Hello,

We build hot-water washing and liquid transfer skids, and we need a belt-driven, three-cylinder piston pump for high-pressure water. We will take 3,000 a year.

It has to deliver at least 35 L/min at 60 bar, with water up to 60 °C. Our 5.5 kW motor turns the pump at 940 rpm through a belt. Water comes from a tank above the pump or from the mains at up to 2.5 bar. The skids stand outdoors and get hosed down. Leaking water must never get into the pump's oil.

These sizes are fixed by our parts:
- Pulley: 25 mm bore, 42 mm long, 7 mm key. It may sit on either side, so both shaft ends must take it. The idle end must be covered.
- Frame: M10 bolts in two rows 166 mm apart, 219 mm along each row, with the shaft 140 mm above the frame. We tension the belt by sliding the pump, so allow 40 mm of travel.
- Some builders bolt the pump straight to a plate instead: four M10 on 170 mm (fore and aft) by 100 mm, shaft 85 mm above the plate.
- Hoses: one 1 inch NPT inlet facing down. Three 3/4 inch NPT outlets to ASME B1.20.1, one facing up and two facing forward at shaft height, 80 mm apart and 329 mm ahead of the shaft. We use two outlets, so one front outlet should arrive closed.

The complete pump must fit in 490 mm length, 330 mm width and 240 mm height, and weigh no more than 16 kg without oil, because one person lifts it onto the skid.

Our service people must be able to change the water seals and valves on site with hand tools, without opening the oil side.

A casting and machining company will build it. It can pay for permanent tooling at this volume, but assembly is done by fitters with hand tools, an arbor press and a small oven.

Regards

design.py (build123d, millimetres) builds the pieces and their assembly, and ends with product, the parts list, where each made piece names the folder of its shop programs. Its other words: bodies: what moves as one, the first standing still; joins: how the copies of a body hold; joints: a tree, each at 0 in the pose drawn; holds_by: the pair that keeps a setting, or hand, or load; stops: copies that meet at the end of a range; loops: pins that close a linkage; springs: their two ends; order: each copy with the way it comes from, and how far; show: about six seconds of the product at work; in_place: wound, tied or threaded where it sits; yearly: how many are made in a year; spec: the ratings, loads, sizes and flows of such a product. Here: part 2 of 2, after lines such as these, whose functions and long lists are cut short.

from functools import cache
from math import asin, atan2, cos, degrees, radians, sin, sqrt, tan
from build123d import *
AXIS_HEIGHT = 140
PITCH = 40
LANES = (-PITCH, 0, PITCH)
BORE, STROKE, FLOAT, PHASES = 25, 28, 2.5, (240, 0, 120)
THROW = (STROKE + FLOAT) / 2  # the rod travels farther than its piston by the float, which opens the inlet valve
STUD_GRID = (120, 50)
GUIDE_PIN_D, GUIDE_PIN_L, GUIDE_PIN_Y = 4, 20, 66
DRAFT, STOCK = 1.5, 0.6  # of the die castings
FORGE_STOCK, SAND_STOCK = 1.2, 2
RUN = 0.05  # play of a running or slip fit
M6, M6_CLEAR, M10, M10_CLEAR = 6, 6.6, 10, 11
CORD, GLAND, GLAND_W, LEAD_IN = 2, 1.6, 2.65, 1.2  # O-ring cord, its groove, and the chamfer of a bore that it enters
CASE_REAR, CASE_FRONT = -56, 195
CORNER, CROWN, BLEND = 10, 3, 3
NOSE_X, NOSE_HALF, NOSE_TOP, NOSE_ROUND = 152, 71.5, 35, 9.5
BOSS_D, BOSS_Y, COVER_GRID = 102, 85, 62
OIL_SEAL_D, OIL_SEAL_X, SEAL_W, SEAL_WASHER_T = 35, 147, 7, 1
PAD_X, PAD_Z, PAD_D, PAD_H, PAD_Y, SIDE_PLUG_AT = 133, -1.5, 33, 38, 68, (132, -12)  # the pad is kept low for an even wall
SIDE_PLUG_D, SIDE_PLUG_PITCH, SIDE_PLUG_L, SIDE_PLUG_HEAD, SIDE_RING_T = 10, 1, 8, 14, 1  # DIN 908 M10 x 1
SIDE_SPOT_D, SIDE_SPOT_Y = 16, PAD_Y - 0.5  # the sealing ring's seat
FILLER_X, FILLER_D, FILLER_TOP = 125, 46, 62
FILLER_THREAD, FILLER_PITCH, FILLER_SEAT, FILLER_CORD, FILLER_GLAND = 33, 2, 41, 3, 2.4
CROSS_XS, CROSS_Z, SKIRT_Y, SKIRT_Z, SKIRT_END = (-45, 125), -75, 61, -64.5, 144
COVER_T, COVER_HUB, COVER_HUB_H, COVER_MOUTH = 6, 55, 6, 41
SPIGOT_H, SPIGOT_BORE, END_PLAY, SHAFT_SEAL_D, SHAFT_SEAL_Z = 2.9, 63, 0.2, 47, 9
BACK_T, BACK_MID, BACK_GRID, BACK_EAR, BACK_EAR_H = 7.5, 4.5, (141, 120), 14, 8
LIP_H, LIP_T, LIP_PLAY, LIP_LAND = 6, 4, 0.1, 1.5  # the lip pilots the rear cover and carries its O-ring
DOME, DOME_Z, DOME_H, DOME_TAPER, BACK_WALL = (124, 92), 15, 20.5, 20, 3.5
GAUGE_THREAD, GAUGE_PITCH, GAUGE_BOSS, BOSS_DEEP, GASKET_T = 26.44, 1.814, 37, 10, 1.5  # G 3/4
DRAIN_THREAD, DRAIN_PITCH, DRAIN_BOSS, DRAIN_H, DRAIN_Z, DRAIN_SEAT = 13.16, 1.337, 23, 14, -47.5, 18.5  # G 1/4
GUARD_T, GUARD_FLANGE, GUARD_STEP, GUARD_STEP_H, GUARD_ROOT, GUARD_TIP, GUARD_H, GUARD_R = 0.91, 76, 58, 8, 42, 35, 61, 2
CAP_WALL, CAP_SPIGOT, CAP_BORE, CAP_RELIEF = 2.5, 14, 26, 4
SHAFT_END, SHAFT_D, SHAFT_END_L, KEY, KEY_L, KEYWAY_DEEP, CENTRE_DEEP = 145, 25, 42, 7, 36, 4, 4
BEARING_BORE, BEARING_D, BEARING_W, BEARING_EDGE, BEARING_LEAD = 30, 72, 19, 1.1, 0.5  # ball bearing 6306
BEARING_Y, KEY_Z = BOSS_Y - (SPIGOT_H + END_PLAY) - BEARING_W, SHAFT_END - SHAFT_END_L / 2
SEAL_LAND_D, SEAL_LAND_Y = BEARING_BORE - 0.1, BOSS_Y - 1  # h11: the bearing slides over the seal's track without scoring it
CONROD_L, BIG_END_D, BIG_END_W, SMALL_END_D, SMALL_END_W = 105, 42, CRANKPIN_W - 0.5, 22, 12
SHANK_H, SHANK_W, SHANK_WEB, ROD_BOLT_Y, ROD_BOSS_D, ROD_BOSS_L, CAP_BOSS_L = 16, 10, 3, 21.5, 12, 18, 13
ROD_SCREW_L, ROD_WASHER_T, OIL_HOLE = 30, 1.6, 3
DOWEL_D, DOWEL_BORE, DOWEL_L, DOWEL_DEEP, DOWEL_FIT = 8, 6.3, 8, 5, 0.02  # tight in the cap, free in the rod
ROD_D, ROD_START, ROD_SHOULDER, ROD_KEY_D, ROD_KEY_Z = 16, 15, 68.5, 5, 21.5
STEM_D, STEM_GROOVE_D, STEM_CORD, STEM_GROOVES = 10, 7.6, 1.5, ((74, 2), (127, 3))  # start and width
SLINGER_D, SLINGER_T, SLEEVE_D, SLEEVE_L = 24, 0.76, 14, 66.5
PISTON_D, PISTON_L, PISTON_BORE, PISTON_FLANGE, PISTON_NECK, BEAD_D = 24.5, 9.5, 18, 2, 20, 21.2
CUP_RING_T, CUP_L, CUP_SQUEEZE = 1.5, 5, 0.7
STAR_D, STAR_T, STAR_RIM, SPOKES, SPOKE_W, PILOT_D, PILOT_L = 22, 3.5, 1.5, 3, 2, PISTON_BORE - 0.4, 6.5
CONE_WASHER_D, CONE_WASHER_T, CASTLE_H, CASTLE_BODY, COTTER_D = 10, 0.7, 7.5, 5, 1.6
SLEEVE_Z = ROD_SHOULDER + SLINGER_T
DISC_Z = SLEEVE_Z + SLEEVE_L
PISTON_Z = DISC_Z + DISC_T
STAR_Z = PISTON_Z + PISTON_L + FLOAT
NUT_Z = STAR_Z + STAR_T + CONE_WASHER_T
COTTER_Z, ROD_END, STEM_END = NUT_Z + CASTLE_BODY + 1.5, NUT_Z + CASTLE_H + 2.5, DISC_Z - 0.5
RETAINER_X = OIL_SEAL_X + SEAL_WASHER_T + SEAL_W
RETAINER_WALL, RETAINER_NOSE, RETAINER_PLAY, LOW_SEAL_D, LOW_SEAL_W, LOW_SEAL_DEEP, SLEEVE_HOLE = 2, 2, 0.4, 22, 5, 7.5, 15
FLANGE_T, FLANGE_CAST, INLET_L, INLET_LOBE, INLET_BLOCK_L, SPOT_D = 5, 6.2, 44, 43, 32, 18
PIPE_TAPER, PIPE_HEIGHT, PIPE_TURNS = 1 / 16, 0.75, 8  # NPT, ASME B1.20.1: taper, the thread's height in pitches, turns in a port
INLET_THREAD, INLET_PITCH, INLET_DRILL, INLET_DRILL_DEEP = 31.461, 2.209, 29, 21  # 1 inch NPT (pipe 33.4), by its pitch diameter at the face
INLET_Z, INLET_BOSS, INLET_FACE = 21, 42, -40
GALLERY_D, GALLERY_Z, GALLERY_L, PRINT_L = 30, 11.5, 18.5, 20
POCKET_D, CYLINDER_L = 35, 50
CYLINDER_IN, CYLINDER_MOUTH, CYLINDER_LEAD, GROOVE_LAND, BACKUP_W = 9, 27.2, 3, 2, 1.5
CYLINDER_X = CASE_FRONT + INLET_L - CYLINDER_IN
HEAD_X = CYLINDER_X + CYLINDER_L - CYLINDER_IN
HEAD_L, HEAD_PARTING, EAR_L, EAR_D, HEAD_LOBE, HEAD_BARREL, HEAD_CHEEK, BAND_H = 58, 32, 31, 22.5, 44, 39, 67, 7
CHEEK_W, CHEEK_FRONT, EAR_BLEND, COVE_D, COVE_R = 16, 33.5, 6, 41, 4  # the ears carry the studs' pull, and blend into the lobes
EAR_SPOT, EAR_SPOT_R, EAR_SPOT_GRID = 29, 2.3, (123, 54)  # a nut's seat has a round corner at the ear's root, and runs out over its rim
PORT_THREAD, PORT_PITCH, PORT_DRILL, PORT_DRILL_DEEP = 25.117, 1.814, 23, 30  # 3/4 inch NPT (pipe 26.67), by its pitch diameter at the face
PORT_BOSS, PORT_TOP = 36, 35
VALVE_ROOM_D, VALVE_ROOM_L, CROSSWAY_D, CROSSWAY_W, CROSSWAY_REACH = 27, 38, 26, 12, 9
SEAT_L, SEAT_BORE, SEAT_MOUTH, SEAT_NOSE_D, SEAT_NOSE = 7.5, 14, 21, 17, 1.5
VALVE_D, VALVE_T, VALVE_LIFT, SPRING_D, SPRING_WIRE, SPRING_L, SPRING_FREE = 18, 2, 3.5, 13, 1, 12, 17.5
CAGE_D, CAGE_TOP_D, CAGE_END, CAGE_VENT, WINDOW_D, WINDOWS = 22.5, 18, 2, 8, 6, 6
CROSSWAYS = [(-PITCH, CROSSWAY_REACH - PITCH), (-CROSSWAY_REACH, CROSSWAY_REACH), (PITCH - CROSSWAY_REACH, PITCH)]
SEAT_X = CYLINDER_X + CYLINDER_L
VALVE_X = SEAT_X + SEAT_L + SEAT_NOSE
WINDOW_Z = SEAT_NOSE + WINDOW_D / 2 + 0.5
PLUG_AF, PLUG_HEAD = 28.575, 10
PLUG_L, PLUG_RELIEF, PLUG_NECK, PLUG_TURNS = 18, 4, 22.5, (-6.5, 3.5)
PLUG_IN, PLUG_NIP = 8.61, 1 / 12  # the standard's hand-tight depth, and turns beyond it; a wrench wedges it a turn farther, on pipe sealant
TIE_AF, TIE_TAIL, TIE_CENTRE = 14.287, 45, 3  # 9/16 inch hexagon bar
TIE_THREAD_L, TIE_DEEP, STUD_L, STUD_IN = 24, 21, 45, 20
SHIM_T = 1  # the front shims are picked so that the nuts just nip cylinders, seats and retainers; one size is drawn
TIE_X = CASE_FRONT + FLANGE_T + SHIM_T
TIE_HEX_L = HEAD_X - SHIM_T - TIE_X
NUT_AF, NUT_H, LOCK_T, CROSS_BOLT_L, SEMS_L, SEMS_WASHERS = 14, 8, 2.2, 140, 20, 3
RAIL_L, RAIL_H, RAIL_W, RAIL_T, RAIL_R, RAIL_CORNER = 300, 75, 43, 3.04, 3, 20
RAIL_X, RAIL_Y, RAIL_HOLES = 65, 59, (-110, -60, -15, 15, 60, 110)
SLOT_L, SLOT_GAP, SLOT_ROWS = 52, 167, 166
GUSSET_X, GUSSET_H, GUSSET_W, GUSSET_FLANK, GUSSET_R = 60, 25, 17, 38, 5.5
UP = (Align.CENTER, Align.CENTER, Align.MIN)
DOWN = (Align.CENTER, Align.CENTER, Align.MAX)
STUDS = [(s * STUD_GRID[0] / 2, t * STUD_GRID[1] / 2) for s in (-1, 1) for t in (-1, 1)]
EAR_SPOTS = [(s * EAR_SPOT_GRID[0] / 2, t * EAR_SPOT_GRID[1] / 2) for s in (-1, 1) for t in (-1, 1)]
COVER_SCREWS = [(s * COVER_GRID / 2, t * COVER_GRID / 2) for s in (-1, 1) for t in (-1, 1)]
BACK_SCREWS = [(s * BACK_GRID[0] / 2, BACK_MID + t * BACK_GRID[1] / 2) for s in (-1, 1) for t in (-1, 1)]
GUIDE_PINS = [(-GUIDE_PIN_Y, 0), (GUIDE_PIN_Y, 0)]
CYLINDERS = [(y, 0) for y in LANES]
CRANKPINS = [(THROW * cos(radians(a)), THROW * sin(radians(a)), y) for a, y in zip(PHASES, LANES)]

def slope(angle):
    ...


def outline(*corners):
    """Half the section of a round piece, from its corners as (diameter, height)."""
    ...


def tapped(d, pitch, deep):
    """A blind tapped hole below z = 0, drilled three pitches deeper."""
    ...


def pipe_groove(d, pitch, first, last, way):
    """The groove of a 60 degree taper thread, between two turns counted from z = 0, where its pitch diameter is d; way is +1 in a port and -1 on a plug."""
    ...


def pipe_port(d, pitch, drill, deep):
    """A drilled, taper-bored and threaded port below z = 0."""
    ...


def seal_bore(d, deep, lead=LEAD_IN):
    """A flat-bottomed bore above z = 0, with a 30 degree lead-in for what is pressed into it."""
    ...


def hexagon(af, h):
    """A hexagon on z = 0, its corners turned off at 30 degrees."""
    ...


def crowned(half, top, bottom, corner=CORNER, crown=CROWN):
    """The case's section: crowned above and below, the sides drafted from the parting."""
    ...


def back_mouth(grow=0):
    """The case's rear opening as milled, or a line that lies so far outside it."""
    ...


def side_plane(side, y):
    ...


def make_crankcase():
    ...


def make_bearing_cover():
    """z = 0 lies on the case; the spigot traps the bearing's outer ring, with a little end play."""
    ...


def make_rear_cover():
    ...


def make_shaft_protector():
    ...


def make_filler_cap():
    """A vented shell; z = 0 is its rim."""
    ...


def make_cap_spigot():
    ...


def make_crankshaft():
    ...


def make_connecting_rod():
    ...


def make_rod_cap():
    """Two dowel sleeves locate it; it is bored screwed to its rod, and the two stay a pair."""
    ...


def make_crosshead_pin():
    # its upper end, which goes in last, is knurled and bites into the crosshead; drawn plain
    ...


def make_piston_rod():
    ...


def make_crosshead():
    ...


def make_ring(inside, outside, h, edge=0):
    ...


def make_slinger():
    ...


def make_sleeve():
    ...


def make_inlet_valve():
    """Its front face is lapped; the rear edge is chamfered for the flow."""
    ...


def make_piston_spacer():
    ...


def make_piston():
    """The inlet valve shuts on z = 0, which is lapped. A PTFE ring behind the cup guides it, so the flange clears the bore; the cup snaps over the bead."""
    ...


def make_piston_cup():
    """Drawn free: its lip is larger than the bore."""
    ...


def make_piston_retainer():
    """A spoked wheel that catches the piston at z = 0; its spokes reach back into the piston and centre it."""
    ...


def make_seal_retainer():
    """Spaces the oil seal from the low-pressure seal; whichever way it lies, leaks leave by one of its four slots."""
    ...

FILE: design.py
@cache
def inlet_outside():
    """The inlet manifold's casting without its core, parted at y = 0; z = 0 is its rear face."""
    lean = NOSE_TOP * slope(1.2)
    with BuildPart() as inlet:
        with BuildSketch(Plane.YZ):
            Polygon((-NOSE_TOP - 2, 0), (NOSE_TOP + 2, 0), (NOSE_TOP + 2, FLANGE_CAST - lean), (0, FLANGE_CAST), (-NOSE_TOP - 2, FLANGE_CAST - lean), align=None)
        extrude(amount=NOSE_HALF, both=True)
        extrude(Pos(0, 0, -1) * crowned(NOSE_HALF, NOSE_TOP + 1, -NOSE_TOP - 1, crown=1), INLET_L, dir=(0, 0, 1), mode=Mode.INTERSECT)
        with BuildPart(mode=Mode.PRIVATE) as body:
            with BuildSketch():
                SlotOverall(2 * PITCH + INLET_LOBE, INLET_LOBE)
            extrude(amount=INLET_BLOCK_L)
            with BuildSketch(Plane.YZ.offset(-PITCH)), Locations((0, INLET_BLOCK_L)):
                Trapezoid(INLET_LOBE, INLET_L - INLET_BLOCK_L, 45, align=(Align.CENTER, Align.MIN))
            extrude(amount=2 * PITCH)
            with Locations(*[(*at, INLET_L) for at in CYLINDERS]):
                Cylinder(INLET_LOBE / 2, INLET_L - INLET_BLOCK_L, align=DOWN)
        add(body.part)
        fillet(inlet.edges(Select.NEW).filter_by(lambda e: e.center().Z > 1), BLEND)
        with BuildSketch(Plane.XZ.offset(-INLET_FACE)), Locations((0, INLET_Z)):
            Circle(INLET_BOSS / 2 - 0.5)
        extrude(amount=INLET_FACE / 1.6, taper=-1.2)
    return inlet.part

def inlet_core():
    """The gallery that joins the inlet to the three cylinders, with its prints."""
    step = INLET_L - CYLINDER_IN + SAND_STOCK
    with BuildPart() as core:
        with BuildSketch(Plane.XY.offset(GALLERY_Z)):
            SlotOverall(2 * PITCH + GALLERY_D, GALLERY_D)
        extrude(amount=GALLERY_L)
        fillet(core.edges().filter_by(Plane.XY), BLEND)
        with Locations(*CYLINDERS):
            add(Solid.revolve(outline((0, INLET_Z), (BORE + 1, INLET_Z), (BORE + 1, step), (POCKET_D - 2 * SAND_STOCK, step), (POCKET_D - 2 * SAND_STOCK, INLET_L + PRINT_L),
                                      (0, INLET_L + PRINT_L)), 360, Axis.Z))
        with BuildSketch(Plane.XZ), Locations((0, GALLERY_Z + GALLERY_L / 2)):
            RectangleRounded(INLET_DRILL - 2 * SAND_STOCK - 1, GALLERY_L - 1, 8)
        extrude(amount=-INLET_FACE)
        with Locations(Plane.XZ.offset(INLET_LOBE / 2 + 1)), Locations((0, INLET_Z)):
            Cylinder(INLET_DRILL / 2 - SAND_STOCK, 2 * PRINT_L, align=UP)
    return core.part


def make_inlet_manifold():
    with BuildPart() as inlet:
        add(inlet_outside())
        add(inlet_core(), mode=Mode.SUBTRACT)
        with Locations(*CYLINDERS):
            add(seal_bore(LOW_SEAL_D, LOW_SEAL_DEEP), mode=Mode.SUBTRACT)
            Cylinder(SLEEVE_HOLE / 2, INLET_Z, align=UP, mode=Mode.SUBTRACT)
            with Locations((0, 0, INLET_L)):
                add(seal_bore(POCKET_D, CYLINDER_IN), rotation=(180, 0, 0), mode=Mode.SUBTRACT)
        with Locations(*[(*at, FLANGE_T) for at in STUDS]):
            Cylinder(SPOT_D / 2, FLANGE_T, align=UP, mode=Mode.SUBTRACT)
            Cylinder(M10_CLEAR / 2, FLANGE_T, align=DOWN, mode=Mode.SUBTRACT)
        with Locations(*GUIDE_PINS):
            Cylinder(GUIDE_PIN_D / 2 + RUN, 2 * FLANGE_T, align=UP, mode=Mode.SUBTRACT)
        with Locations(Plane.XZ.offset(-INLET_FACE)), Locations((0, INLET_Z)):
            add(pipe_port(INLET_THREAD, INLET_PITCH, INLET_DRILL, INLET_DRILL_DEEP), mode=Mode.SUBTRACT)
    return inlet.part


def groove(z, w):
    """The section of an O-ring groove on what fits a manifold's pocket."""
    return outline((POCKET_D - 2 * GLAND, z), (POCKET_D, z), (POCKET_D, z + w), (POCKET_D - 2 * GLAND, z + w))


def make_cylinder():
    d = POCKET_D - 2 * RUN
    with BuildPart() as cylinder:
        revolve(outline((CYLINDER_MOUTH, 0), (d - 1, 0), (d, 0.5), (d, CYLINDER_L - 0.5), (d - 1, CYLINDER_L), (BORE, CYLINDER_L), (BORE, CYLINDER_LEAD)), Axis.Z)
        revolve(groove(GROOVE_LAND, GLAND_W), Axis.Z, mode=Mode.SUBTRACT)
        revolve(groove(CYLINDER_L - GROOVE_LAND - GLAND_W - BACKUP_W, GLAND_W + BACKUP_W), Axis.Z, mode=Mode.SUBTRACT)
    return cylinder.part


def make_valve_seat():
    d, top = POCKET_D - 2 * RUN, SEAT_L + SEAT_NOSE
    with BuildPart() as seat:
        revolve(outline((SEAT_MOUTH, 0), (d, 0), (d, SEAT_L - 0.3), (d - 0.6, SEAT_L), (SEAT_NOSE_D, SEAT_L), (SEAT_NOSE_D, top), (SEAT_BORE, top),
                        (SEAT_BORE, SEAT_L - 1), (SEAT_MOUTH, SEAT_L / 2)), Axis.Z)
        revolve(groove(BACKUP_W, GLAND_W + BACKUP_W), Axis.Z, mode=Mode.SUBTRACT)
    return seat.part


def make_discharge_valve():
    spigot = SPRING_D - 2 * SPRING_WIRE - 0.5
    with BuildPart() as valve:
        revolve(outline((0, 0), (VALVE_D, 0), (VALVE_D, VALVE_T), (spigot, VALVE_T), (spigot, 2 * VALVE_T - 0.5), (spigot - 1, 2 * VALVE_T), (0, 2 * VALVE_T)), Axis.Z)
    return valve.part


def make_valve_spring():
    return make_ring(SPRING_D - 2 * SPRING_WIRE, SPRING_D, SPRING_L)


def make_spring_retainer():
    """Guides the valve, stops its lift and backs the spring; z = 0 lies on the seat."""
    flange, guide, nest = POCKET_D - 0.2, VALVE_D + 0.2, SPRING_D + 0.6
    stop, back = SEAT_NOSE + VALVE_T + VALVE_LIFT, SEAT_NOSE + VALVE_T + SPRING_L
    with BuildPart() as cage:
        revolve(outline((guide, 0), (flange, 0), (flange, SEAT_NOSE), (CAGE_D, SEAT_NOSE), (CAGE_D, stop + 2.5), (CAGE_TOP_D, stop + 5), (CAGE_TOP_D, back + CAGE_END - 0.5),
                        (CAGE_TOP_D - 1, back + CAGE_END), (CAGE_VENT, back + CAGE_END), (CAGE_VENT, back), (nest, back), (nest, stop), (guide, stop)), Axis.Z)
        with Locations((0, 0, WINDOW_Z)), PolarLocations(0, WINDOWS):
            Cylinder(WINDOW_D / 2, CAGE_D, rotation=(0, 90, 0), align=UP, mode=Mode.SUBTRACT)
    return cage.part

@cache
def head_forging():
    """The discharge manifold as forged, parted at z = HEAD_PARTING; z = 0 is its rear face."""
    parting, rear, front = Plane.XY.offset(HEAD_PARTING), -FORGE_STOCK, HEAD_L + FORGE_STOCK
    r, lean = HEAD_BARREL / 2, (HEAD_PARTING - rear) * slope(DRAFT)
    with BuildPart() as head:
        with BuildSketch(Plane.YZ):
            with BuildLine():
                Polyline((r, HEAD_PARTING), (r - lean, rear), (lean - r, rear), (-r, HEAD_PARTING))
                RadiusArc((-r, HEAD_PARTING), (r, HEAD_PARTING), r)
            make_face()
        extrude(amount=PITCH, both=True)
        with BuildPart(mode=Mode.PRIVATE) as port:
            with BuildSketch(Plane.XZ):
                with BuildLine():
                    Polyline((HEAD_LOBE / 2, HEAD_PARTING), (HEAD_LOBE / 2 - lean, rear), (0, rear), (0, front), (PORT_BOSS / 2, front))
                    RadiusArc((PORT_BOSS / 2, front), (HEAD_LOBE / 2, HEAD_PARTING), -2 * HEAD_L)
                make_face()
            revolve(axis=Axis.Z)
        with PolarLocations(PITCH, 2):
            add(port.part)
        fillet(head.edges(Select.NEW).filter_by(lambda e: e.center().Z > 0), BLEND)
        with Locations((0, 2, HEAD_PARTING)):
            Cone(PORT_BOSS / 2 + 0.3, PORT_BOSS / 2, PORT_TOP - 2, rotation=(-90, 0, 0), align=UP)
        fillet(head.edges(Select.NEW), 2 * BLEND)
        with Locations((0, PORT_TOP, HEAD_PARTING)):
            Cone(PORT_BOSS / 2, 0, 2 * FORGE_STOCK, rotation=(-90, 0, 0), align=UP)
        with BuildSketch(parting) as cheeks:
            with Locations(*STUDS):
                Circle(EAR_D / 2)
            with GridLocations(2 * HEAD_CHEEK - CHEEK_W, 0, 2, 1):
                Rectangle(CHEEK_W, STUD_GRID[1] - 4)
            with PolarLocations(PITCH, 2):
                Circle(HEAD_LOBE / 2 - 0.3)
            fillet(cheeks.vertices().filter_by(lambda v: abs(abs(v.X) - HEAD_CHEEK) < 0.01), 8)
            fillet(cheeks.vertices().filter_by(lambda v: PITCH < abs(v.X) < STUD_GRID[0] / 2 and abs(v.Y) > 1), EAR_BLEND)
        extrude(cheeks.sketch, 2 * rear - HEAD_PARTING, taper=DRAFT)
        split(bisect_by=Plane.XY.offset(rear))
        with BuildPart(mode=Mode.PRIVATE) as cove:
            with BuildSketch(Plane.XZ), Locations((COVE_D / 2, CHEEK_FRONT)):
                RectangleRounded(2 * CHEEK_W, CHEEK_W, COVE_R, align=Align.MIN)
            revolve(axis=Axis.Z)
        with BuildPart():
            extrude(cheeks.sketch, COVE_R + 2, taper=20)
            with PolarLocations(PITCH, 2):
                add(cove.part, mode=Mode.SUBTRACT)
        with BuildSketch(parting):
            Circle(HEAD_LOBE / 2 - 0.3)
        extrude(amount=rear - HEAD_PARTING, taper=DRAFT)
        with BuildSketch(Plane.XY.offset(HEAD_PARTING + r - 2)):
            Rectangle(2 * PITCH, BAND_H + 1)
        extrude(amount=3, taper=15)
    return head.part


def make_discharge_manifold():
    with BuildPart() as head:
        add(head_forging())
        Box(200, 100, HEAD_L, align=UP, mode=Mode.INTERSECT)
        with Locations(*CYLINDERS):
            add(seal_bore(POCKET_D, VALVE_X - HEAD_X), mode=Mode.SUBTRACT)
            Cylinder(VALVE_ROOM_D / 2, VALVE_ROOM_L, align=UP, mode=Mode.SUBTRACT)
        with BuildSketch(Plane.XY.offset(VALVE_ROOM_L - 1)):  # the gallery, undercut from the three valve rooms
            for start, end in CROSSWAYS:
                SlotCenterPoint(((start + end) / 2, 0), (end, 0), CROSSWAY_D)
        extrude(amount=-CROSSWAY_W, mode=Mode.SUBTRACT)
        with BuildPart(mode=Mode.PRIVATE) as spot:
            Cylinder(EAR_SPOT / 2, HEAD_L, align=UP)
            fillet(spot.edges().sort_by(Axis.Z)[0], EAR_SPOT_R)
        with Locations(*[(*at, EAR_L) for at in EAR_SPOTS]):
            add(spot.part, mode=Mode.SUBTRACT)
        with Locations(*[(*at, EAR_L) for at in STUDS]):
            Cylinder(M10_CLEAR / 2, EAR_L, align=DOWN, mode=Mode.SUBTRACT)
        for port in ((-PITCH, 0, HEAD_L), (PITCH, 0, HEAD_L), Pos(0, PORT_TOP, HEAD_PARTING) * Rot(-90, 0, 0)):
            with Locations(port):
                Cylinder(PORT_BOSS / 2 + 1, 3 * FORGE_STOCK, align=UP, mode=Mode.SUBTRACT)
                add(pipe_port(PORT_THREAD, PORT_PITCH, PORT_DRILL, PORT_DRILL_DEEP), mode=Mode.SUBTRACT)
    return head.part


def plug_blank():
    """The port plug before it is threaded; z = 0 lies on its port's face when it is hand-tight."""
    head, major = PLUG_L - PLUG_IN, PORT_THREAD + PIPE_HEIGHT * PORT_PITCH
    taper = [(major + z * PIPE_TAPER, z) for z in (PORT_PITCH - PLUG_IN, head - PLUG_RELIEF)]
    with BuildPart() as plug:
        revolve(outline((0, -PLUG_IN), (PLUG_NECK, -PLUG_IN), *taper, (PLUG_NECK, head - PLUG_RELIEF), (PLUG_NECK, head), (0, head)), Axis.Z)
        with Locations((0, 0, head)):
            add(hexagon(PLUG_AF, PLUG_HEAD))
    return plug.part


def make_port_plug():
    with BuildPart() as plug:
        add(plug_blank())
        add(pipe_groove(PORT_THREAD, PORT_PITCH, *PLUG_TURNS, -1), mode=Mode.SUBTRACT)
    return plug.part


def make_hex_stud():
    end = TIE_HEX_L + TIE_TAIL
    with BuildPart() as stud:
        add(hexagon(TIE_AF, TIE_HEX_L))
        revolve(outline((0, TIE_HEX_L), (M10, TIE_HEX_L), (M10, end - 1.2), (M10 - 2.4, end), (2 * TIE_CENTRE * slope(30), end), (0, end - TIE_CENTRE)), Axis.Z)
        add(tapped(M10, 1.5, TIE_DEEP), rotation=(180, 0, 0), mode=Mode.SUBTRACT)
    return stud.part


def rail_form(t):
    """The room inside the rail's bend, less the gussets: up to its outer face (t = 0) or inner face (t = its thickness)."""
    ridge = Vector(0, -GUSSET_W, GUSSET_H)
    across = Plane((0, RAIL_T + GUSSET_W, RAIL_T), x_dir=(1, 0, 0), z_dir=ridge)
    r, half = GUSSET_R - RAIL_T + t, radians(GUSSET_FLANK)
    apex = r / sin(half) - GUSSET_R
    with BuildPart() as form:
        with BuildSketch(Plane.YZ) as corner:
            with Locations((t, t)):
                Rectangle(2 * RAIL_H, 2 * RAIL_H, align=Align.MIN)
            fillet(corner.vertices().sort_by(SortBy.DISTANCE)[0], RAIL_R + RAIL_T - t)
        extrude(amount=RAIL_L / 2 + 20, both=True)
        with BuildSketch(across) as gussets:
            with GridLocations(2 * GUSSET_X, 0, 2, 1):
                Polygon((0, apex), (-40 * tan(half), apex - 40), (40 * tan(half), apex - 40), align=None)
            fillet(gussets.vertices().group_by(Axis.Y)[-1], r)
        extrude(amount=RAIL_H, both=True, mode=Mode.SUBTRACT)
    return form.part


def make_rail():
    """x along it, the upright's back on y = 0, the foot on z = 0."""
    with BuildPart() as rail:
        with BuildSketch(Plane.XZ):
            RectangleRounded(RAIL_L, 2 * RAIL_H, RAIL_CORNER)
            with Locations(*[(x, AXIS_HEIGHT + CROSS_Z) for x in RAIL_HOLES]):
                Circle(M10_CLEAR / 2, mode=Mode.SUBTRACT)
        extrude(amount=RAIL_H, both=True)
        with BuildSketch():
            RectangleRounded(RAIL_L, 2 * RAIL_W, RAIL_CORNER)
            with Locations((0, SLOT_ROWS / 2 - RAIL_Y)), GridLocations(SLOT_GAP + SLOT_L, 0, 2, 1):
                SlotCenterToCenter(SLOT_L, M10_CLEAR, mode=Mode.SUBTRACT)
        extrude(amount=RAIL_H, mode=Mode.INTERSECT)
        add(rail_form(0), mode=Mode.INTERSECT)
        add(rail_form(RAIL_T), mode=Mode.SUBTRACT)
    return rail.part


# Bought parts

def make_o_ring(bore, cord):
    with BuildPart() as ring:
        Torus((bore + cord) / 2, cord / 2)
    return ring.part


def make_rear_o_ring():
    path = back_mouth(-GLAND / 2).outer_wire()
    with BuildPart() as ring:
        with BuildSketch(Plane(path @ 0, z_dir=path % 0)):
            Circle(CORD / 2)
        sweep(path=path)
    return ring.part


def make_oil_seal(shaft, outside):
    """DIN 3760; its air side lies on z = 0."""
    with BuildPart() as seal:
        revolve(outline((outside - 1, 0), (outside, 0.7), (outside, SEAL_W - 0.7), (outside - 1, SEAL_W), (outside - 4.5, SEAL_W), (outside - 4.5, 2), (shaft + 4.5, 2),
                        (shaft + 5, SEAL_W - 0.5), (shaft + 3, SEAL_W - 0.5), (shaft, 5), (shaft + 3, 2), (shaft + 3, 0)), Axis.Z)
    return seal.part


def make_low_pressure_seal():
    """Drawn free: its lips stand beyond sleeve and pocket."""
    mid, inner, outer = (SLEEVE_D + LOW_SEAL_D) / 2, SLEEVE_D - CUP_SQUEEZE, LOW_SEAL_D + CUP_SQUEEZE
    with BuildPart() as seal:
        revolve(outline((SLEEVE_D, 0), (LOW_SEAL_D, 0), (outer, LOW_SEAL_W - 1), (outer - 1, LOW_SEAL_W), (mid + 1.6, LOW_SEAL_W), (mid, LOW_SEAL_W / 2),
                        (mid - 1.6, LOW_SEAL_W), (inner + 1, LOW_SEAL_W), (inner, LOW_SEAL_W - 1)), Axis.Z)
    return seal.part


def make_bolt(d, length, af, h):
    with BuildPart() as bolt:
        Cylinder(d / 2, length, align=DOWN)
        chamfer(bolt.edges().group_by(Axis.Z)[0], 0.6)
        add(hexagon(af, h))
    return bolt.part


def make_cover_screw():
    """Hexagon head with a cross recess, over captive spring and plain washers."""
    with BuildPart() as screw:
        with Locations((0, 0, SEMS_WASHERS)):
            add(make_bolt(M6, SEMS_L, 10, 4))
        Cylinder(6, SEMS_WASHERS / 2, align=UP)
        Cylinder(5.2, SEMS_WASHERS, align=UP)
        with BuildSketch(Plane.XY.offset(SEMS_WASHERS + 4)):
            Rectangle(5.5, 1.2)
            Rectangle(1.2, 5.5)
        extrude(amount=-2.5, mode=Mode.SUBTRACT)
    return screw.part


def make_rod_screw():
    with BuildPart() as screw:
        Cylinder(M6 / 2, ROD_SCREW_L, align=DOWN)
        chamfer(screw.edges().group_by(Axis.Z)[0], 0.6)
        Cylinder(5, M6, align=UP)
        with BuildSketch(Plane.XY.offset(M6)):
            RegularPolygon(2.5, 6, major_radius=False)
        extrude(amount=-3.3, mode=Mode.SUBTRACT)
    return screw.part


def make_nut():
    with BuildPart() as nut:
        add(hexagon(NUT_AF, NUT_H))
        Hole(M10 / 2)
    return nut.part


def make_slotted_nut():
    with BuildPart() as nut:
        add(hexagon(10, CASTLE_H))
        Hole(M6 / 2)
        with Locations((0, 0, CASTLE_BODY)), PolarLocations(0, 3, angular_range=180):
            Box(2, 12, CASTLE_H, align=UP, mode=Mode.SUBTRACT)
    return nut.part


def make_split_pin():
    """Along y, its eye in the nut's slot; one leg is bent up the rod's tip, the other down the nut's flat."""
    with BuildPart() as pin:
        with BuildSketch(Plane.YZ):
            Polygon((-3.05, -0.7), (-3.05, 3.5), (-3.75, 3.5), (-3.75, 0), (-5.75, 0), (-5.75, -2.5), (-5.05, -2.5), (-5.05, -0.7), align=None)
        extrude(amount=0.7, both=True)
        Cylinder(0.67, 7, rotation=(90, 0, 0))
        with Locations((0, 4.45)):
            Torus(1, 0.4, rotation=(0, 90, 0))
    return pin.part


def make_split_ring(inside, outside, t):
    with BuildPart() as washer:
        add(make_ring(inside, outside, t))
        with Locations((outside / 2, 0, t / 2)):
            Box(outside / 2, 0.5, 4 * t, rotation=(30, 0, 0), mode=Mode.SUBTRACT)
    return washer.part


def make_stud():
    with BuildPart() as stud:
        Cylinder(M10 / 2, STUD_L, align=DOWN)
        chamfer(stud.edges().filter_by(GeomType.CIRCLE), 0.6)
    return stud.part


def make_guide_pin():
    with BuildPart() as pin:
        add(make_ring(GUIDE_PIN_D - 1.6, GUIDE_PIN_D, GUIDE_PIN_L, 0.3))
        Box(0.6, GUIDE_PIN_D, GUIDE_PIN_L, align=(Align.CENTER, Align.MAX, Align.MIN), mode=Mode.SUBTRACT)
    return pin.part


def make_key():
    with BuildPart() as key:
        with BuildSketch(Plane.YZ):
            SlotOverall(KEY_L, KEY, rotation=90)
        extrude(amount=KEY)
    return key.part


def make_side_plug():
    with BuildPart() as plug:
        revolve(outline((0, 3), (SIDE_PLUG_HEAD - 1, 3), (SIDE_PLUG_HEAD, 2.5), (SIDE_PLUG_HEAD, 0), (SIDE_PLUG_D, 0), (SIDE_PLUG_D, 0.7 - SIDE_PLUG_L),
                        (SIDE_PLUG_D - 1.4, -SIDE_PLUG_L), (0, -SIDE_PLUG_L)), Axis.Z)
        with BuildSketch(Plane.XY.offset(3)):
            RegularPolygon(2.5, 6, major_radius=False)
        extrude(amount=-5, mode=Mode.SUBTRACT)
    return plug.part


def make_sight_gauge():
    with BuildPart() as gauge:
        add(make_bolt(GAUGE_THREAD, BOSS_DEEP, 32, 5))
        with Locations((0, 0, 2.5)):
            Cylinder(10, 2 * BOSS_DEEP, align=DOWN, mode=Mode.SUBTRACT)
    return gauge.part


PUMP = Pos(0, 0, AXIS_HEIGHT) * Rot(0, 0, -90)
CRANK = PUMP * Rot(-90, 0, 0)
BACK = PUMP * Plane((CASE_REAR, 0, 0), x_dir=(0, -1, 0), z_dir=(-1, 0, 0)).location
FILLER = PUMP * Pos(FILLER_X, 0, FILLER_TOP) * Rot(0, 0, 12)
WRISTS = [x + sqrt(CONROD_L ** 2 - y ** 2) for x, y, _ in CRANKPINS]
CONRODS = [CRANK * Pos(x, y, z) * Rot(0, 0, -degrees(asin(y / CONROD_L))) for x, y, z in CRANKPINS]
ROD_SCREWS = [rod * Pos(0, s * ROD_BOLT_Y) * Rot(0, -90, 0) * Pos(0, 0, CAP_BOSS_L) for rod in CONRODS for s in (-1, 1)]


def ahead(x, places):
    """Places across the pump, x ahead of the crank, that point forward."""
    return [PUMP * Plane.YZ.offset(x).location * Pos(*at) for at in places]


def on_rods(z):
    return [ahead(x + z, [at])[0] for x, at in zip(WRISTS, CYLINDERS)]


def sides(y):
    """The protector's side and the driven side, pointing outward."""
    return [PUMP * side_plane(side, y).location for side in (-1, 1)]


def across(y):
    return [PUMP * Pos(x, y, CROSS_Z) * Rot(90 if y < 0 else -90, 0, 0) for x in CROSS_XS]


def copies(piece, *places):
    return [place * piece for group in places for place in group]


if __name__ == "__main__":
    flip, middle = Rot(180, 0, 0), [(0, 0)]
    cover_face, side_pad = BOSS_Y + COVER_T, sides(SIDE_SPOT_Y)[0] * Pos(*SIDE_PLUG_AT)
    front_groove = CYLINDER_X + CYLINDER_L - GROOVE_LAND
    (rear_stem, rear_w), (front_stem, front_w) = STEM_GROOVES
    assembly = Compound(children=[
        PUMP * make_crankcase(),  # Crankcase-1
        *copies(make_bearing_cover(), sides(BOSS_Y)),  # Bearing cover
        *copies(make_o_ring(BEARING_D, CORD), sides(BOSS_Y - GLAND / 2)),  # Cover O-ring
        *copies(make_oil_seal(SEAL_LAND_D, SHAFT_SEAL_D), [at * flip for at in sides(BOSS_Y + SHAFT_SEAL_Z)]),  # Shaft seal
        *copies(make_ring(BEARING_BORE, 43, BEARING_W, BEARING_EDGE), sides(BEARING_Y)),  # Bearing inner ring
        *copies(make_ring(43.2, BEARING_D, BEARING_W, BEARING_EDGE), sides(BEARING_Y)),  # Bearing outer ring
        sides(cover_face)[0] * make_shaft_protector(),  # Shaft protector-1
        *copies(make_cover_screw(), [sides(cover_face + GUARD_T)[0] * Pos(*at) for at in COVER_SCREWS], [sides(cover_face)[1] * Pos(*at) for at in COVER_SCREWS],
                [BACK * Pos(*at, BACK_EAR_H) for at in BACK_SCREWS]),  # Cover screw
        BACK * make_rear_cover(),  # Rear cover-1
        BACK * Pos(0, 0, -LIP_LAND - GLAND_W / 2) * make_rear_o_ring(),  # Rear O-ring-1
        BACK * Pos(0, BACK_MID, BACK_T + DOME_H) * make_ring(GAUGE_THREAD, 32, 1.2 * GASKET_T),  # Gauge gasket-1
        BACK * Pos(0, BACK_MID, BACK_T + DOME_H + GASKET_T) * make_sight_gauge(),  # Sight gauge-1
        BACK * Pos(0, DRAIN_Z, DRAIN_H - GLAND / 2) * make_o_ring(13.5, CORD),  # Drain O-ring-1
        BACK * Pos(0, DRAIN_Z, DRAIN_H) * make_bolt(DRAIN_THREAD, 10, 21, 6),  # Drain plug-1
        side_pad * make_ring(SIDE_PLUG_D + 0.2, SIDE_PLUG_HEAD + 1, SIDE_RING_T),  # Side plug ring-1
        side_pad * Pos(0, 0, SIDE_RING_T) * make_side_plug(),  # Side plug-1
        FILLER * Pos(0, 0, -FILLER_GLAND / 2) * make_o_ring(FILLER_THREAD + 1, FILLER_CORD),  # Filler O-ring-1
        FILLER * make_filler_cap(),  # Filler cap-1
        FILLER * make_cap_spigot(),  # Cap spigot-1
        CRANK * make_crankshaft(),  # Crankshaft-1
        CRANK * Pos(SHAFT_D / 2 - KEYWAY_DEEP, 0, KEY_Z) * make_key(),  # Key-1
        *copies(make_connecting_rod(), CONRODS),  # Connecting rod
        *copies(make_rod_cap(), [rod * Rot(0, 0, 180) for rod in CONRODS]),  # Rod cap
        *copies(make_ring(DOWEL_BORE, DOWEL_D, DOWEL_L, 0.2), [at * Pos(0, 0, -CAP_BOSS_L - DOWEL_L / 2) for at in ROD_SCREWS]),  # Rod dowel
        *copies(make_split_ring(6.1, 9.9, ROD_WASHER_T), ROD_SCREWS),  # Rod lock washer
        *copies(make_rod_screw(), [at * Pos(0, 0, ROD_WASHER_T) for at in ROD_SCREWS]),  # Rod screw
        *copies(make_crosshead_pin(), [at * Rot(0, 90, 0) for at in on_rods(0)]),  # Crosshead pin
        *copies(make_crosshead(), on_rods(0)),  # Crosshead

        *copies(make_piston_rod(), on_rods(0)),  # Piston rod
        *copies(make_ring(25, OIL_SEAL_D - 0.2, SEAL_WASHER_T), ahead(OIL_SEAL_X, CYLINDERS)),  # Oil seal washer
        *copies(make_oil_seal(ROD_D, OIL_SEAL_D), [at * flip for at in ahead(RETAINER_X, CYLINDERS)]),  # Rod oil seal
        *copies(make_slinger(), on_rods(ROD_SHOULDER)),  # Slinger
        *copies(make_o_ring(7.5, STEM_CORD), on_rods(rear_stem + rear_w / 2), on_rods(front_stem + front_w - rear_w / 2)),  # Sleeve O-ring
        *copies(make_split_ring(STEM_GROOVE_D + RUN, STEM_D - RUN, front_w - rear_w), on_rods(front_stem)),  # Sleeve backup ring
        *copies(make_sleeve(), on_rods(SLEEVE_Z)),  # Sleeve
        *copies(Rot(0, 0, 45) * make_seal_retainer(), ahead(RETAINER_X, CYLINDERS)),  # Seal retainer
        *copies(make_low_pressure_seal(), ahead(CASE_FRONT + RETAINER_NOSE, CYLINDERS)),  # Low-pressure seal
        ahead(CASE_FRONT, middle)[0] * make_inlet_manifold(),  # Inlet manifold-1
        *copies(make_guide_pin(), ahead(CASE_FRONT + FLANGE_T - GUIDE_PIN_L, GUIDE_PINS)),  # Guide pin
        *copies(make_stud(), ahead(CASE_FRONT - STUD_IN + STUD_L, STUDS)),  # Stud
        *copies(make_ring(M10 + 0.1, 16, SHIM_T), ahead(TIE_X - SHIM_T, STUDS), ahead(HEAD_X - SHIM_T, STUDS)),  # Shim
        *copies(make_hex_stud(), ahead(TIE_X, STUDS)),  # Hex stud
        *copies(make_inlet_valve(), on_rods(DISC_Z)),  # Inlet valve
        *copies(make_piston_spacer(), on_rods(PISTON_Z)),  # Piston spacer
        *copies(make_piston(), on_rods(PISTON_Z)),  # Piston
        *copies(make_split_ring(PISTON_NECK, BORE - RUN, CUP_RING_T), on_rods(PISTON_Z + PISTON_FLANGE)),  # Cup backup ring
        *copies(make_piston_cup(), on_rods(PISTON_Z + PISTON_FLANGE + CUP_RING_T)),  # Piston cup
        *copies(make_piston_retainer(), on_rods(STAR_Z)),  # Piston retainer
        *copies(make_ring(6.4, CONE_WASHER_D, CONE_WASHER_T), on_rods(STAR_Z + STAR_T)),  # Conical washer
        *copies(make_slotted_nut(), on_rods(NUT_Z)),  # Slotted nut
        *copies(make_split_pin(), on_rods(COTTER_Z)),  # Split pin
        *copies(make_cylinder(), ahead(CYLINDER_X, CYLINDERS)),  # Cylinder
        *copies(make_o_ring(31.5, CORD), ahead(CYLINDER_X + GROOVE_LAND + GLAND_W / 2, CYLINDERS), ahead(front_groove - GLAND_W / 2, CYLINDERS),
                ahead(SEAT_X + 2 * BACKUP_W + GLAND_W / 2, CYLINDERS)),  # Cylinder O-ring
        *copies(make_split_ring(POCKET_D - 2 * GLAND + RUN, POCKET_D - RUN, BACKUP_W - RUN), ahead(front_groove - GLAND_W - BACKUP_W, CYLINDERS),
                ahead(SEAT_X + BACKUP_W, CYLINDERS)),  # Backup ring
        *copies(make_valve_seat(), ahead(SEAT_X, CYLINDERS)),  # Valve seat
        *copies(make_discharge_valve(), ahead(VALVE_X, CYLINDERS)),  # Discharge valve
        *copies(make_valve_spring(), ahead(VALVE_X + VALVE_T, CYLINDERS)),  # Valve spring
        *copies(make_spring_retainer(), ahead(SEAT_X + SEAT_L, CYLINDERS)),  # Spring retainer
        ahead(HEAD_X, middle)[0] * make_discharge_manifold(),  # Discharge manifold-1
        ahead(HEAD_X + HEAD_L - PLUG_NIP * PORT_PITCH, CYLINDERS)[2] * Rot(0, 0, -360 * PLUG_NIP) * make_port_plug(),  # Port plug-1
        *copies(make_split_ring(10.2, 18.1, LOCK_T), ahead(HEAD_X + EAR_L, STUDS), across(RAIL_Y + RAIL_T)),  # Lock washer
        *copies(make_nut(), ahead(HEAD_X + EAR_L + LOCK_T, STUDS), across(RAIL_Y + RAIL_T + LOCK_T)),  # Nut
        *copies(make_bolt(M10, CROSS_BOLT_L, NUT_AF, 7), across(-RAIL_Y - RAIL_T)),  # Cross bolt
        *copies(make_rail(), [PUMP * Pos(RAIL_X, 0, -AXIS_HEIGHT) * Rot(0, 0, turn) * Pos(0, RAIL_Y) for turn in (180, 0)]),  # Rail
    ])


def point(x, y=0, z=0):
    """A point of the pump's frame, in the product's."""
    return [y, -x, z + AXIS_HEIGHT]


def made(name, material, finish, **more):
    return {name: {"folder": name.lower().replace(" ", "_"), "material": material, "finish": finish, **more}}


def bought(name, kind, material, finish, **more):
    return {name: {"bought": kind, "material": material, "finish": finish, **more}}


def thread(male, d, pitch, start, end):
    return [{"male": male, "d": d, "pitch": pitch, "from": [0, 0, start], "to": [0, 0, end]}]


def all_of(name, count=3, first=1):
    return [f"{name}-{n}" for n in range(first, first + count)]


def pair(name, n):
    """The two copies on connecting rod n."""
    return all_of(name, 2, 2 * n - 1)


FORWARD, REARWARD, DRIVEN, SPARE, ABOVE = [0, -1, 0], [0, 1, 0], [1, 0, 0], [-1, 0, 0], [0, 0, 1]
PAINT, NBR, INOX = "#77787b paint", ("rubber NBR", "black rubber"), ("stainless steel 304", "stainless steel")
PLATED = ("bolt steel 23MnB4", "chrome")
THREE = (1, 2, 3)
MOTOR_TORQUE = 56


def put(names, way, travel, **more):
    return {"put": [names] if isinstance(names, str) else names, "from": way, "travel": travel, **more}


def stack(way, travel, *names):
    """Three of each piece, one kind after the other."""
    return [put(all_of(name), way, travel) for name in names]


def working(turn):
    """The crank at this angle: pistons that draw lag on their rods, and valves lift where pistons deliver."""
    angles = [(phase + turn) % 360 for phase in PHASES]
    return {"crank": turn, **{f"inlet {n}": FLOAT * (0 < a <= 180) for n, a in zip(THREE, angles)}, **{f"outlet {n}": VALVE_LIFT * (a > 180) for n, a in zip(THREE, angles)}}


product = {
    "name": "Triplex piston pump",
    "yearly": 3000,
    "pieces": {
        **made("Crankcase", "aluminium A380", PAINT),
        **made("Bearing cover", "aluminium A380", PAINT),
        **made("Rear cover", "aluminium A380", PAINT),
        **made("Shaft protector", "steel DC01", "chrome"),
        **made("Filler cap", "ABS", "#4e4e50 plastic"),
        **made("Cap spigot", "ABS", "#4e4e50 plastic", threads=thread(True, FILLER_THREAD, FILLER_PITCH, -CAP_RELIEF, -CAP_SPIGOT)),
        **made("Crankshaft", "alloy steel 42CrMo4", "steel"),
        **made("Connecting rod", "aluminium A380", "aluminium"),
        **made("Rod cap", "aluminium A380", "aluminium"),
        **made("Crosshead pin", "alloy steel 42CrMo4", "steel"),
        **made("Crosshead", "zinc", "zinc"),
        **made("Piston rod", *INOX),
        **made("Slinger", *INOX),
        **made("Sleeve", INOX[0], "chrome"),
        **made("Seal retainer", "acetal (POM)", "white plastic"),
        **made("Inlet manifold", "phosphor bronze", "satin chrome"),
        **made("Hex stud", "steel C45", "chrome"),
        **made("Inlet valve", *INOX),
        **made("Piston spacer", *INOX),
        **made("Piston", *INOX),
        **made("Piston cup", "rubber FKM", "black rubber"),
        **made("Piston retainer", *INOX),
        **made("Cylinder", INOX[0], "chrome"),
        **made("Valve seat", *INOX),
        **made("Discharge valve", *INOX),
        **made("Valve spring", *INOX),
        **made("Spring retainer", *INOX),
        **made("Discharge manifold", "bronze CW307G", "satin chrome"),
        **made("Port plug", "brass C360", "chrome"),
        **made("Rail", "steel DC01", "zinc steel"),
        **bought("Bearing inner ring", "ball bearing 6306 C3, 30 x 72 x 19", "bearing steel 100Cr6", "steel"),
        **bought("Bearing outer ring", "ball bearing 6306 C3, 30 x 72 x 19", "bearing steel 100Cr6", "steel", grams=240),
        **bought("Shaft seal", "rotary shaft seal 30 x 47 x 7, type A, nbr", *NBR),
        **bought("Rod oil seal", "oil seal 16 x 35 x 7, nbr", *NBR),
        **bought("Low-pressure seal", "rod seal 14 x 22 x 5, nbr u-cup, greased", *NBR),
        **bought("Cover O-ring", "ORING 72x2", *NBR),
        **bought("Rear O-ring", "O-ring 158 x 2, nbr", *NBR),
        **bought("Drain O-ring", "ORING 13.5x2", *NBR),
        **bought("Filler O-ring", "ORING 34x3", *NBR),
        **bought("Sleeve O-ring", "ORING 7.5x1.5", *NBR),
        **bought("Cylinder O-ring", "ORING 31.5x2", *NBR),
        **bought("Sleeve backup ring", "split backup ring 7.6 x 10 x 1", "PTFE", "white plastic", flexible=True),
        **bought("Backup ring", "split backup ring 31.8 x 35 x 1.5", "PTFE", "white plastic", flexible=True),
        **bought("Cup backup ring", "split backup ring 20 x 25 x 1.5", "PTFE", "white plastic", flexible=True),
        **bought("Gauge gasket", "flat gasket G3/4, nbr", *NBR),
        **bought("Sight gauge", "oil sight glass G3/4", "PC", "clear", threads=thread(True, GAUGE_THREAD, GAUGE_PITCH, 0, -BOSS_DEEP)),
        **bought("Drain plug", "hexagon drain plug G1/4", *PLATED, threads=thread(True, DRAIN_THREAD, DRAIN_PITCH, 0, -10)),
        **bought("Side plug", "screw plug DIN908 M10x1, steel, hexagon socket 5", "mild steel S235", "zinc steel", threads=thread(True, SIDE_PLUG_D, SIDE_PLUG_PITCH, 0, -SIDE_PLUG_L)),
        **bought("Side plug ring", "flat sealing ring DIN 7603 10 x 15 x 1, aluminium", "aluminium 1050-H14", "aluminium"),
        **bought("Cover screw", "hexagon screw M6x20 with captive washers", *PLATED, threads=thread(True, M6, 1, 0, SEMS_WASHERS - SEMS_L)),
        "Rod screw": {"bought": f"ISO4762 M6x{ROD_SCREW_L}"},
        **bought("Rod lock washer", "spring lock washer M6, DIN 7980", "spring steel", "steel"),
        **bought("Rod dowel", "hollow dowel sleeve 8 x 6.3 x 8, ground steel", "steel C45", "steel"),
        **bought("Key", "parallel key 7 x 7 x 36, round ends", "steel C45", "steel"),
        **bought("Oil seal washer", "shim ring 25 x 35 x 1, steel, DIN 988", "steel DC01", "zinc steel"),
        **bought("Guide pin", "slotted spring pin ISO 8752 4 x 20, heavy duty", "spring steel", "blackened steel"),
        "Stud": {"bought": f"ROD M10x{STUD_L}"},
        **bought("Shim", "shim ring 10 x 16 x 1, steel, DIN 988", "steel DC01", "chrome"),
        **bought("Conical washer", "serrated conical washer M6, 6.4 x 10 x 0.7, stainless, pressed flat", *INOX),
        **bought("Slotted nut", "slotted nut DIN 935 M6, stainless", *INOX, threads=thread(False, M6, 1, 0, CASTLE_H)),
        **bought("Split pin", "opened split pin ISO1234 1.6 x 10, stainless", *INOX),
        **bought("Lock washer", "spring lock washer M10, DIN 127 B, 10.2 x 18.1 x 2.2", "spring steel", "chrome"),
        **bought("Nut", "hexagon nut M10, 14 across flats, JIS B 1181", *PLATED, threads=thread(False, M10, 1.5, 0, NUT_H)),
        **bought("Cross bolt", "hexagon bolt M10x140, 14 across flats, JIS B 1180", *PLATED, threads=thread(True, M10, 1.5, 32 - CROSS_BOLT_L, -CROSS_BOLT_L)),
    },
    "bodies": {
        "frame": ["Crankcase-1"],
        "crank": ["Crankshaft-1", "Key-1", *all_of("Bearing inner ring", 2)],
        **{f"conrod {n}": [f"Connecting rod-{n}", f"Rod cap-{n}", *pair("Rod dowel", n), *pair("Rod screw", n), *pair("Rod lock washer", n)] for n in THREE},
        **{f"rod {n}": [f"{name}-{n}" for name in ("Piston rod", "Crosshead", "Crosshead pin", "Slinger", "Sleeve", "Sleeve O-ring", "Sleeve backup ring", "Inlet valve",
                                                    "Piston spacer", "Piston retainer", "Conical washer", "Slotted nut", "Split pin")] + [f"Sleeve O-ring-{n + 3}"] for n in THREE},
        **{f"piston {n}": [f"Piston-{n}", f"Cup backup ring-{n}", f"Piston cup-{n}"] for n in THREE},
        **{f"valve {n}": [f"Discharge valve-{n}"] for n in THREE},
    },
    "joins": [
        ["Key-1", "Crankshaft-1", "press"],
        ["Filler cap-1", "Cap spigot-1", "weld"],  # ultrasonic; the ridge that melts is left off
        *[[f"Bearing inner ring-{n}", "Crankshaft-1", "press"] for n in (1, 2)],
        *[[f"Shaft seal-{n}", f"Bearing cover-{n}", "press"] for n in (1, 2)],
        *[[pin, "Crankcase-1", "press"] for pin in all_of("Guide pin", 2) + all_of("Rod oil seal") + all_of("Bearing outer ring", 2)],
        *[[dowel, f"Rod cap-{n}", "press"] for n in THREE for dowel in pair("Rod dowel", n)],
        *[[f"Crosshead-{n}", f"Piston rod-{n}", "overmould"] for n in THREE],
        *[[f"Crosshead pin-{n}", f"Crosshead-{n}", "press"] for n in THREE],
        *[[f"Piston cup-{n}", f"Piston-{n}", "snap"] for n in THREE],
    ],
    "joints": [
        {"name": "crank", "type": "hinge", "on": "frame", "moves": "crank", "at": point(0), "axis": DRIVEN},
        *[{"name": f"big end {n}", "type": "hinge", "on": "crank", "moves": f"conrod {n}", "at": point(x, z, -y), "axis": DRIVEN} for n, (x, y, z) in zip(THREE, CRANKPINS)],
        *[{"name": f"stroke {n}", "type": "slide", "on": "frame", "moves": f"rod {n}", "at": point(x, y), "axis": FORWARD} for n, x, y in zip(THREE, WRISTS, LANES)],
        *[{"name": f"inlet {n}", "type": "slide", "on": f"rod {n}", "moves": f"piston {n}", "at": point(x + PISTON_Z, y), "axis": FORWARD, "range": [0, FLOAT], "holds_by": "load"}
          for n, x, y in zip(THREE, WRISTS, LANES)],  # the cup's drag and the water move the piston on its rod
        *[{"name": f"outlet {n}", "type": "slide", "on": "frame", "moves": f"valve {n}", "at": point(VALVE_X, y), "axis": FORWARD, "range": [0, VALVE_LIFT]} for n, y in zip(THREE, LANES)],
    ],
    "loops": [{"between": [f"conrod {n}", f"rod {n}"], "at": point(x, y), "axis": DRIVEN} for n, x, y in zip(THREE, WRISTS, LANES)],
    "stops": [{"joint": f"{joint} {n}", "at": at, "between": [f"{a}-{n}", f"{b}-{n}"]} for n in THREE for joint, at, a, b in (
        ("inlet", 0, "Piston", "Inlet valve"), ("inlet", FLOAT, "Piston", "Piston retainer"),
        ("outlet", 0, "Discharge valve", "Valve seat"), ("outlet", VALVE_LIFT, "Discharge valve", "Spring retainer"))],
    "springs": [{"copy": f"Valve spring-{n}", "from": [f"valve {n}", point(VALVE_X + VALVE_T, y)], "to": ["frame", point(VALVE_X + VALVE_T + SPRING_L, y)]} for n, y in zip(THREE, LANES)],
    "order": [
        put("Crankcase-1", ABOVE, 0),
        *[step for n in THREE for step in (
            {"group": f"rod {n}", "steps": [{"put": [f"Piston rod-{n}"]}, put(f"Crosshead-{n}", REARWARD, 15),  # cast round the rod, not slid on
                                            put(f"Connecting rod-{n}", REARWARD, 40), put(f"Crosshead pin-{n}", DRIVEN, 35)]},
            put(f"@rod {n}", REARWARD, 360))],
        *[{"group": f"cover {n}", "steps": [{"put": [f"Bearing cover-{n}"]}, put(f"Shaft seal-{n}", way, 20), put(f"Cover O-ring-{n}", way, 10)]} for n, way in ((1, DRIVEN), (2, SPARE))],
        {"group": "shaft", "steps": [{"put": ["Crankshaft-1"]},  # each bearing is pressed on by its inner ring, with the shaft's other end on the anvil
                                     *[put([f"Bearing inner ring-{n}", f"Bearing outer ring-{n}"], way, 90) for n, way in ((1, SPARE), (2, DRIVEN))]]},
        # the case is warmed to 80 C, so that the outer rings slide into their seats with no force through the balls; it grips them as it cools
        put("@shaft", DRIVEN, 240, aside={f"{name}-{n}": [0, -48, 0] for n in THREE for name in ("Connecting rod", "Crosshead pin", "Crosshead", "Piston rod")}),
        put("@cover 2", DRIVEN, 70), put(all_of("Cover screw", 4, 5), DRIVEN, 25),
        put("@cover 1", SPARE, 70), put("Shaft protector-1", SPARE, 70), put(all_of("Cover screw", 4), SPARE, 25),
        *[{"group": f"rod cap {n}", "steps": [{"put": [f"Rod cap-{n}"]}, put(pair("Rod dowel", n), list(rod.x_axis.direction), 10)]} for n, rod in zip(THREE, CONRODS)],
        *[put(names, list(rod.x_axis.direction * -1), 30, path=[list(rod.x_axis.direction * -30), [0, 80, 0]]) for n, rod in zip(THREE, CONRODS)
          for names in (f"@rod cap {n}", pair("Rod lock washer", n), pair("Rod screw", n))],
        {"group": "back", "steps": [{"put": ["Rear cover-1"]}, put("Rear O-ring-1", FORWARD, 10),
                                    *[put(f"{name}-1", REARWARD, 25) for name in ("Gauge gasket", "Sight gauge", "Drain O-ring", "Drain plug")]]},
        put("@back", REARWARD, 20), put(all_of("Cover screw", 4, 9), REARWARD, 30),
        put("Side plug ring-1", SPARE, 20), put("Side plug-1", SPARE, 25),
        put(all_of("Stud", 4) + all_of("Guide pin", 2), FORWARD, 30),
        *stack(FORWARD, 145, "Oil seal washer", "Rod oil seal", "Slinger", "Sleeve O-ring", "Sleeve backup ring"), put(all_of("Sleeve O-ring", 3, 4), FORWARD, 70),
        *stack(FORWARD, 135, "Sleeve", "Seal retainer"),
        {"group": "inlet", "steps": [{"put": ["Inlet manifold-1"]}, *stack(REARWARD, 15, "Low-pressure seal")]},
        put("@inlet", FORWARD, 100), put(all_of("Shim", 4), FORWARD, 30), put(all_of("Hex stud", 4), FORWARD, 30),
        *stack(FORWARD, 70, "Inlet valve", "Piston spacer"),
        *[step for n in THREE for step in (
            {"group": f"piston {n}", "steps": [{"put": [f"Piston-{n}"]}, put(f"Cup backup ring-{n}", FORWARD, 15), put(f"Piston cup-{n}", FORWARD, 15)]},
            put(f"@piston {n}", FORWARD, 60))],
        *stack(FORWARD, 50, "Piston retainer", "Conical washer", "Slotted nut"), {"put": all_of("Split pin"), "in_place": "opened"},
        *[step for n in THREE for step in (
            {"group": f"cylinder {n}", "steps": [{"put": [f"Cylinder-{n}"]}, put(f"Cylinder O-ring-{n}", REARWARD, 10), put(f"Backup ring-{n}", FORWARD, 15), put(f"Cylinder O-ring-{n + 3}", FORWARD, 10)]},
            put(f"@cylinder {n}", FORWARD, 65))],
        *[{"group": f"seat {n}", "steps": [{"put": [f"Valve seat-{n}"]}, put(f"Backup ring-{n + 3}", REARWARD, 10), put(f"Cylinder O-ring-{n + 6}", FORWARD, 10)]} for n in THREE],
        {"group": "head", "steps": [{"put": ["Discharge manifold-1"]}, *stack(REARWARD, 45, "Spring retainer", "Valve spring", "Discharge valve"),
                                    *[put(f"@seat {n}", REARWARD, 30) for n in THREE], put("Port plug-1", FORWARD, 15, lead=PORT_PITCH, at=point(HEAD_X + HEAD_L, PITCH))]},
        put(all_of("Shim", 4, 5), FORWARD, 55), put("@head", FORWARD, 55), put(all_of("Lock washer", 4), FORWARD, 35), put(all_of("Nut", 4), FORWARD, 35),
        put("Rail-1", SPARE, 40), put("Rail-2", DRIVEN, 40), put(all_of("Cross bolt", 2), SPARE, 150),
        put(all_of("Lock washer", 2, 5), DRIVEN, 30), put(all_of("Nut", 2, 5), DRIVEN, 30), put("Key-1", FORWARD, 15),
        {"group": "cap", "steps": [{"put": ["Cap spigot-1"]}, put("Filler cap-1", ABOVE, 10)]},
        put("Filler O-ring-1", ABOVE, 20), put("@cap", ABOVE, 25),  # oil goes in first, up to the gauge; it is left out
    ],
    "show": [{"move": working(turn), "seconds": 1 / 3, "steady": True} for turn in range(60, 1081, 60)],
    "spec": {
        "size": [298, 439, 215],
        "grams": 14000,
        "mates": [["Inlet manifold-1", "1 NPT"], ["Discharge manifold-1", "3/4 NPT"], ["Crankcase-1", "M10"]],
        "work": [{"drive": "crank", "by": "motor", "out": f"stroke {n}", "travel": 2 * THROW, "newtons": 3400, "rated": 1000 * MOTOR_TORQUE} for n in THREE],
        "loads": [{"joint": "crank", "newton_metres": MOTOR_TORQUE}, {"in": "Discharge manifold-1", "bar": 69}, {"in": "Inlet manifold-1", "bar": 2.8},
                  *[{"in": cylinder, "bar": 69} for cylinder in all_of("Cylinder")]],
        "flows": [{"of": "water", "bar": 69, "in": point(CASE_FRONT + INLET_Z, 0, INLET_FACE + 3), "out": point(HEAD_X + HEAD_L - 3, -PITCH),
                   "open": {f"inlet {n}": FLOAT, f"outlet {n}": VALVE_LIFT}, "shut": {f"inlet {n}": 0, f"outlet {n}": 0}} for n in THREE],
    },
}
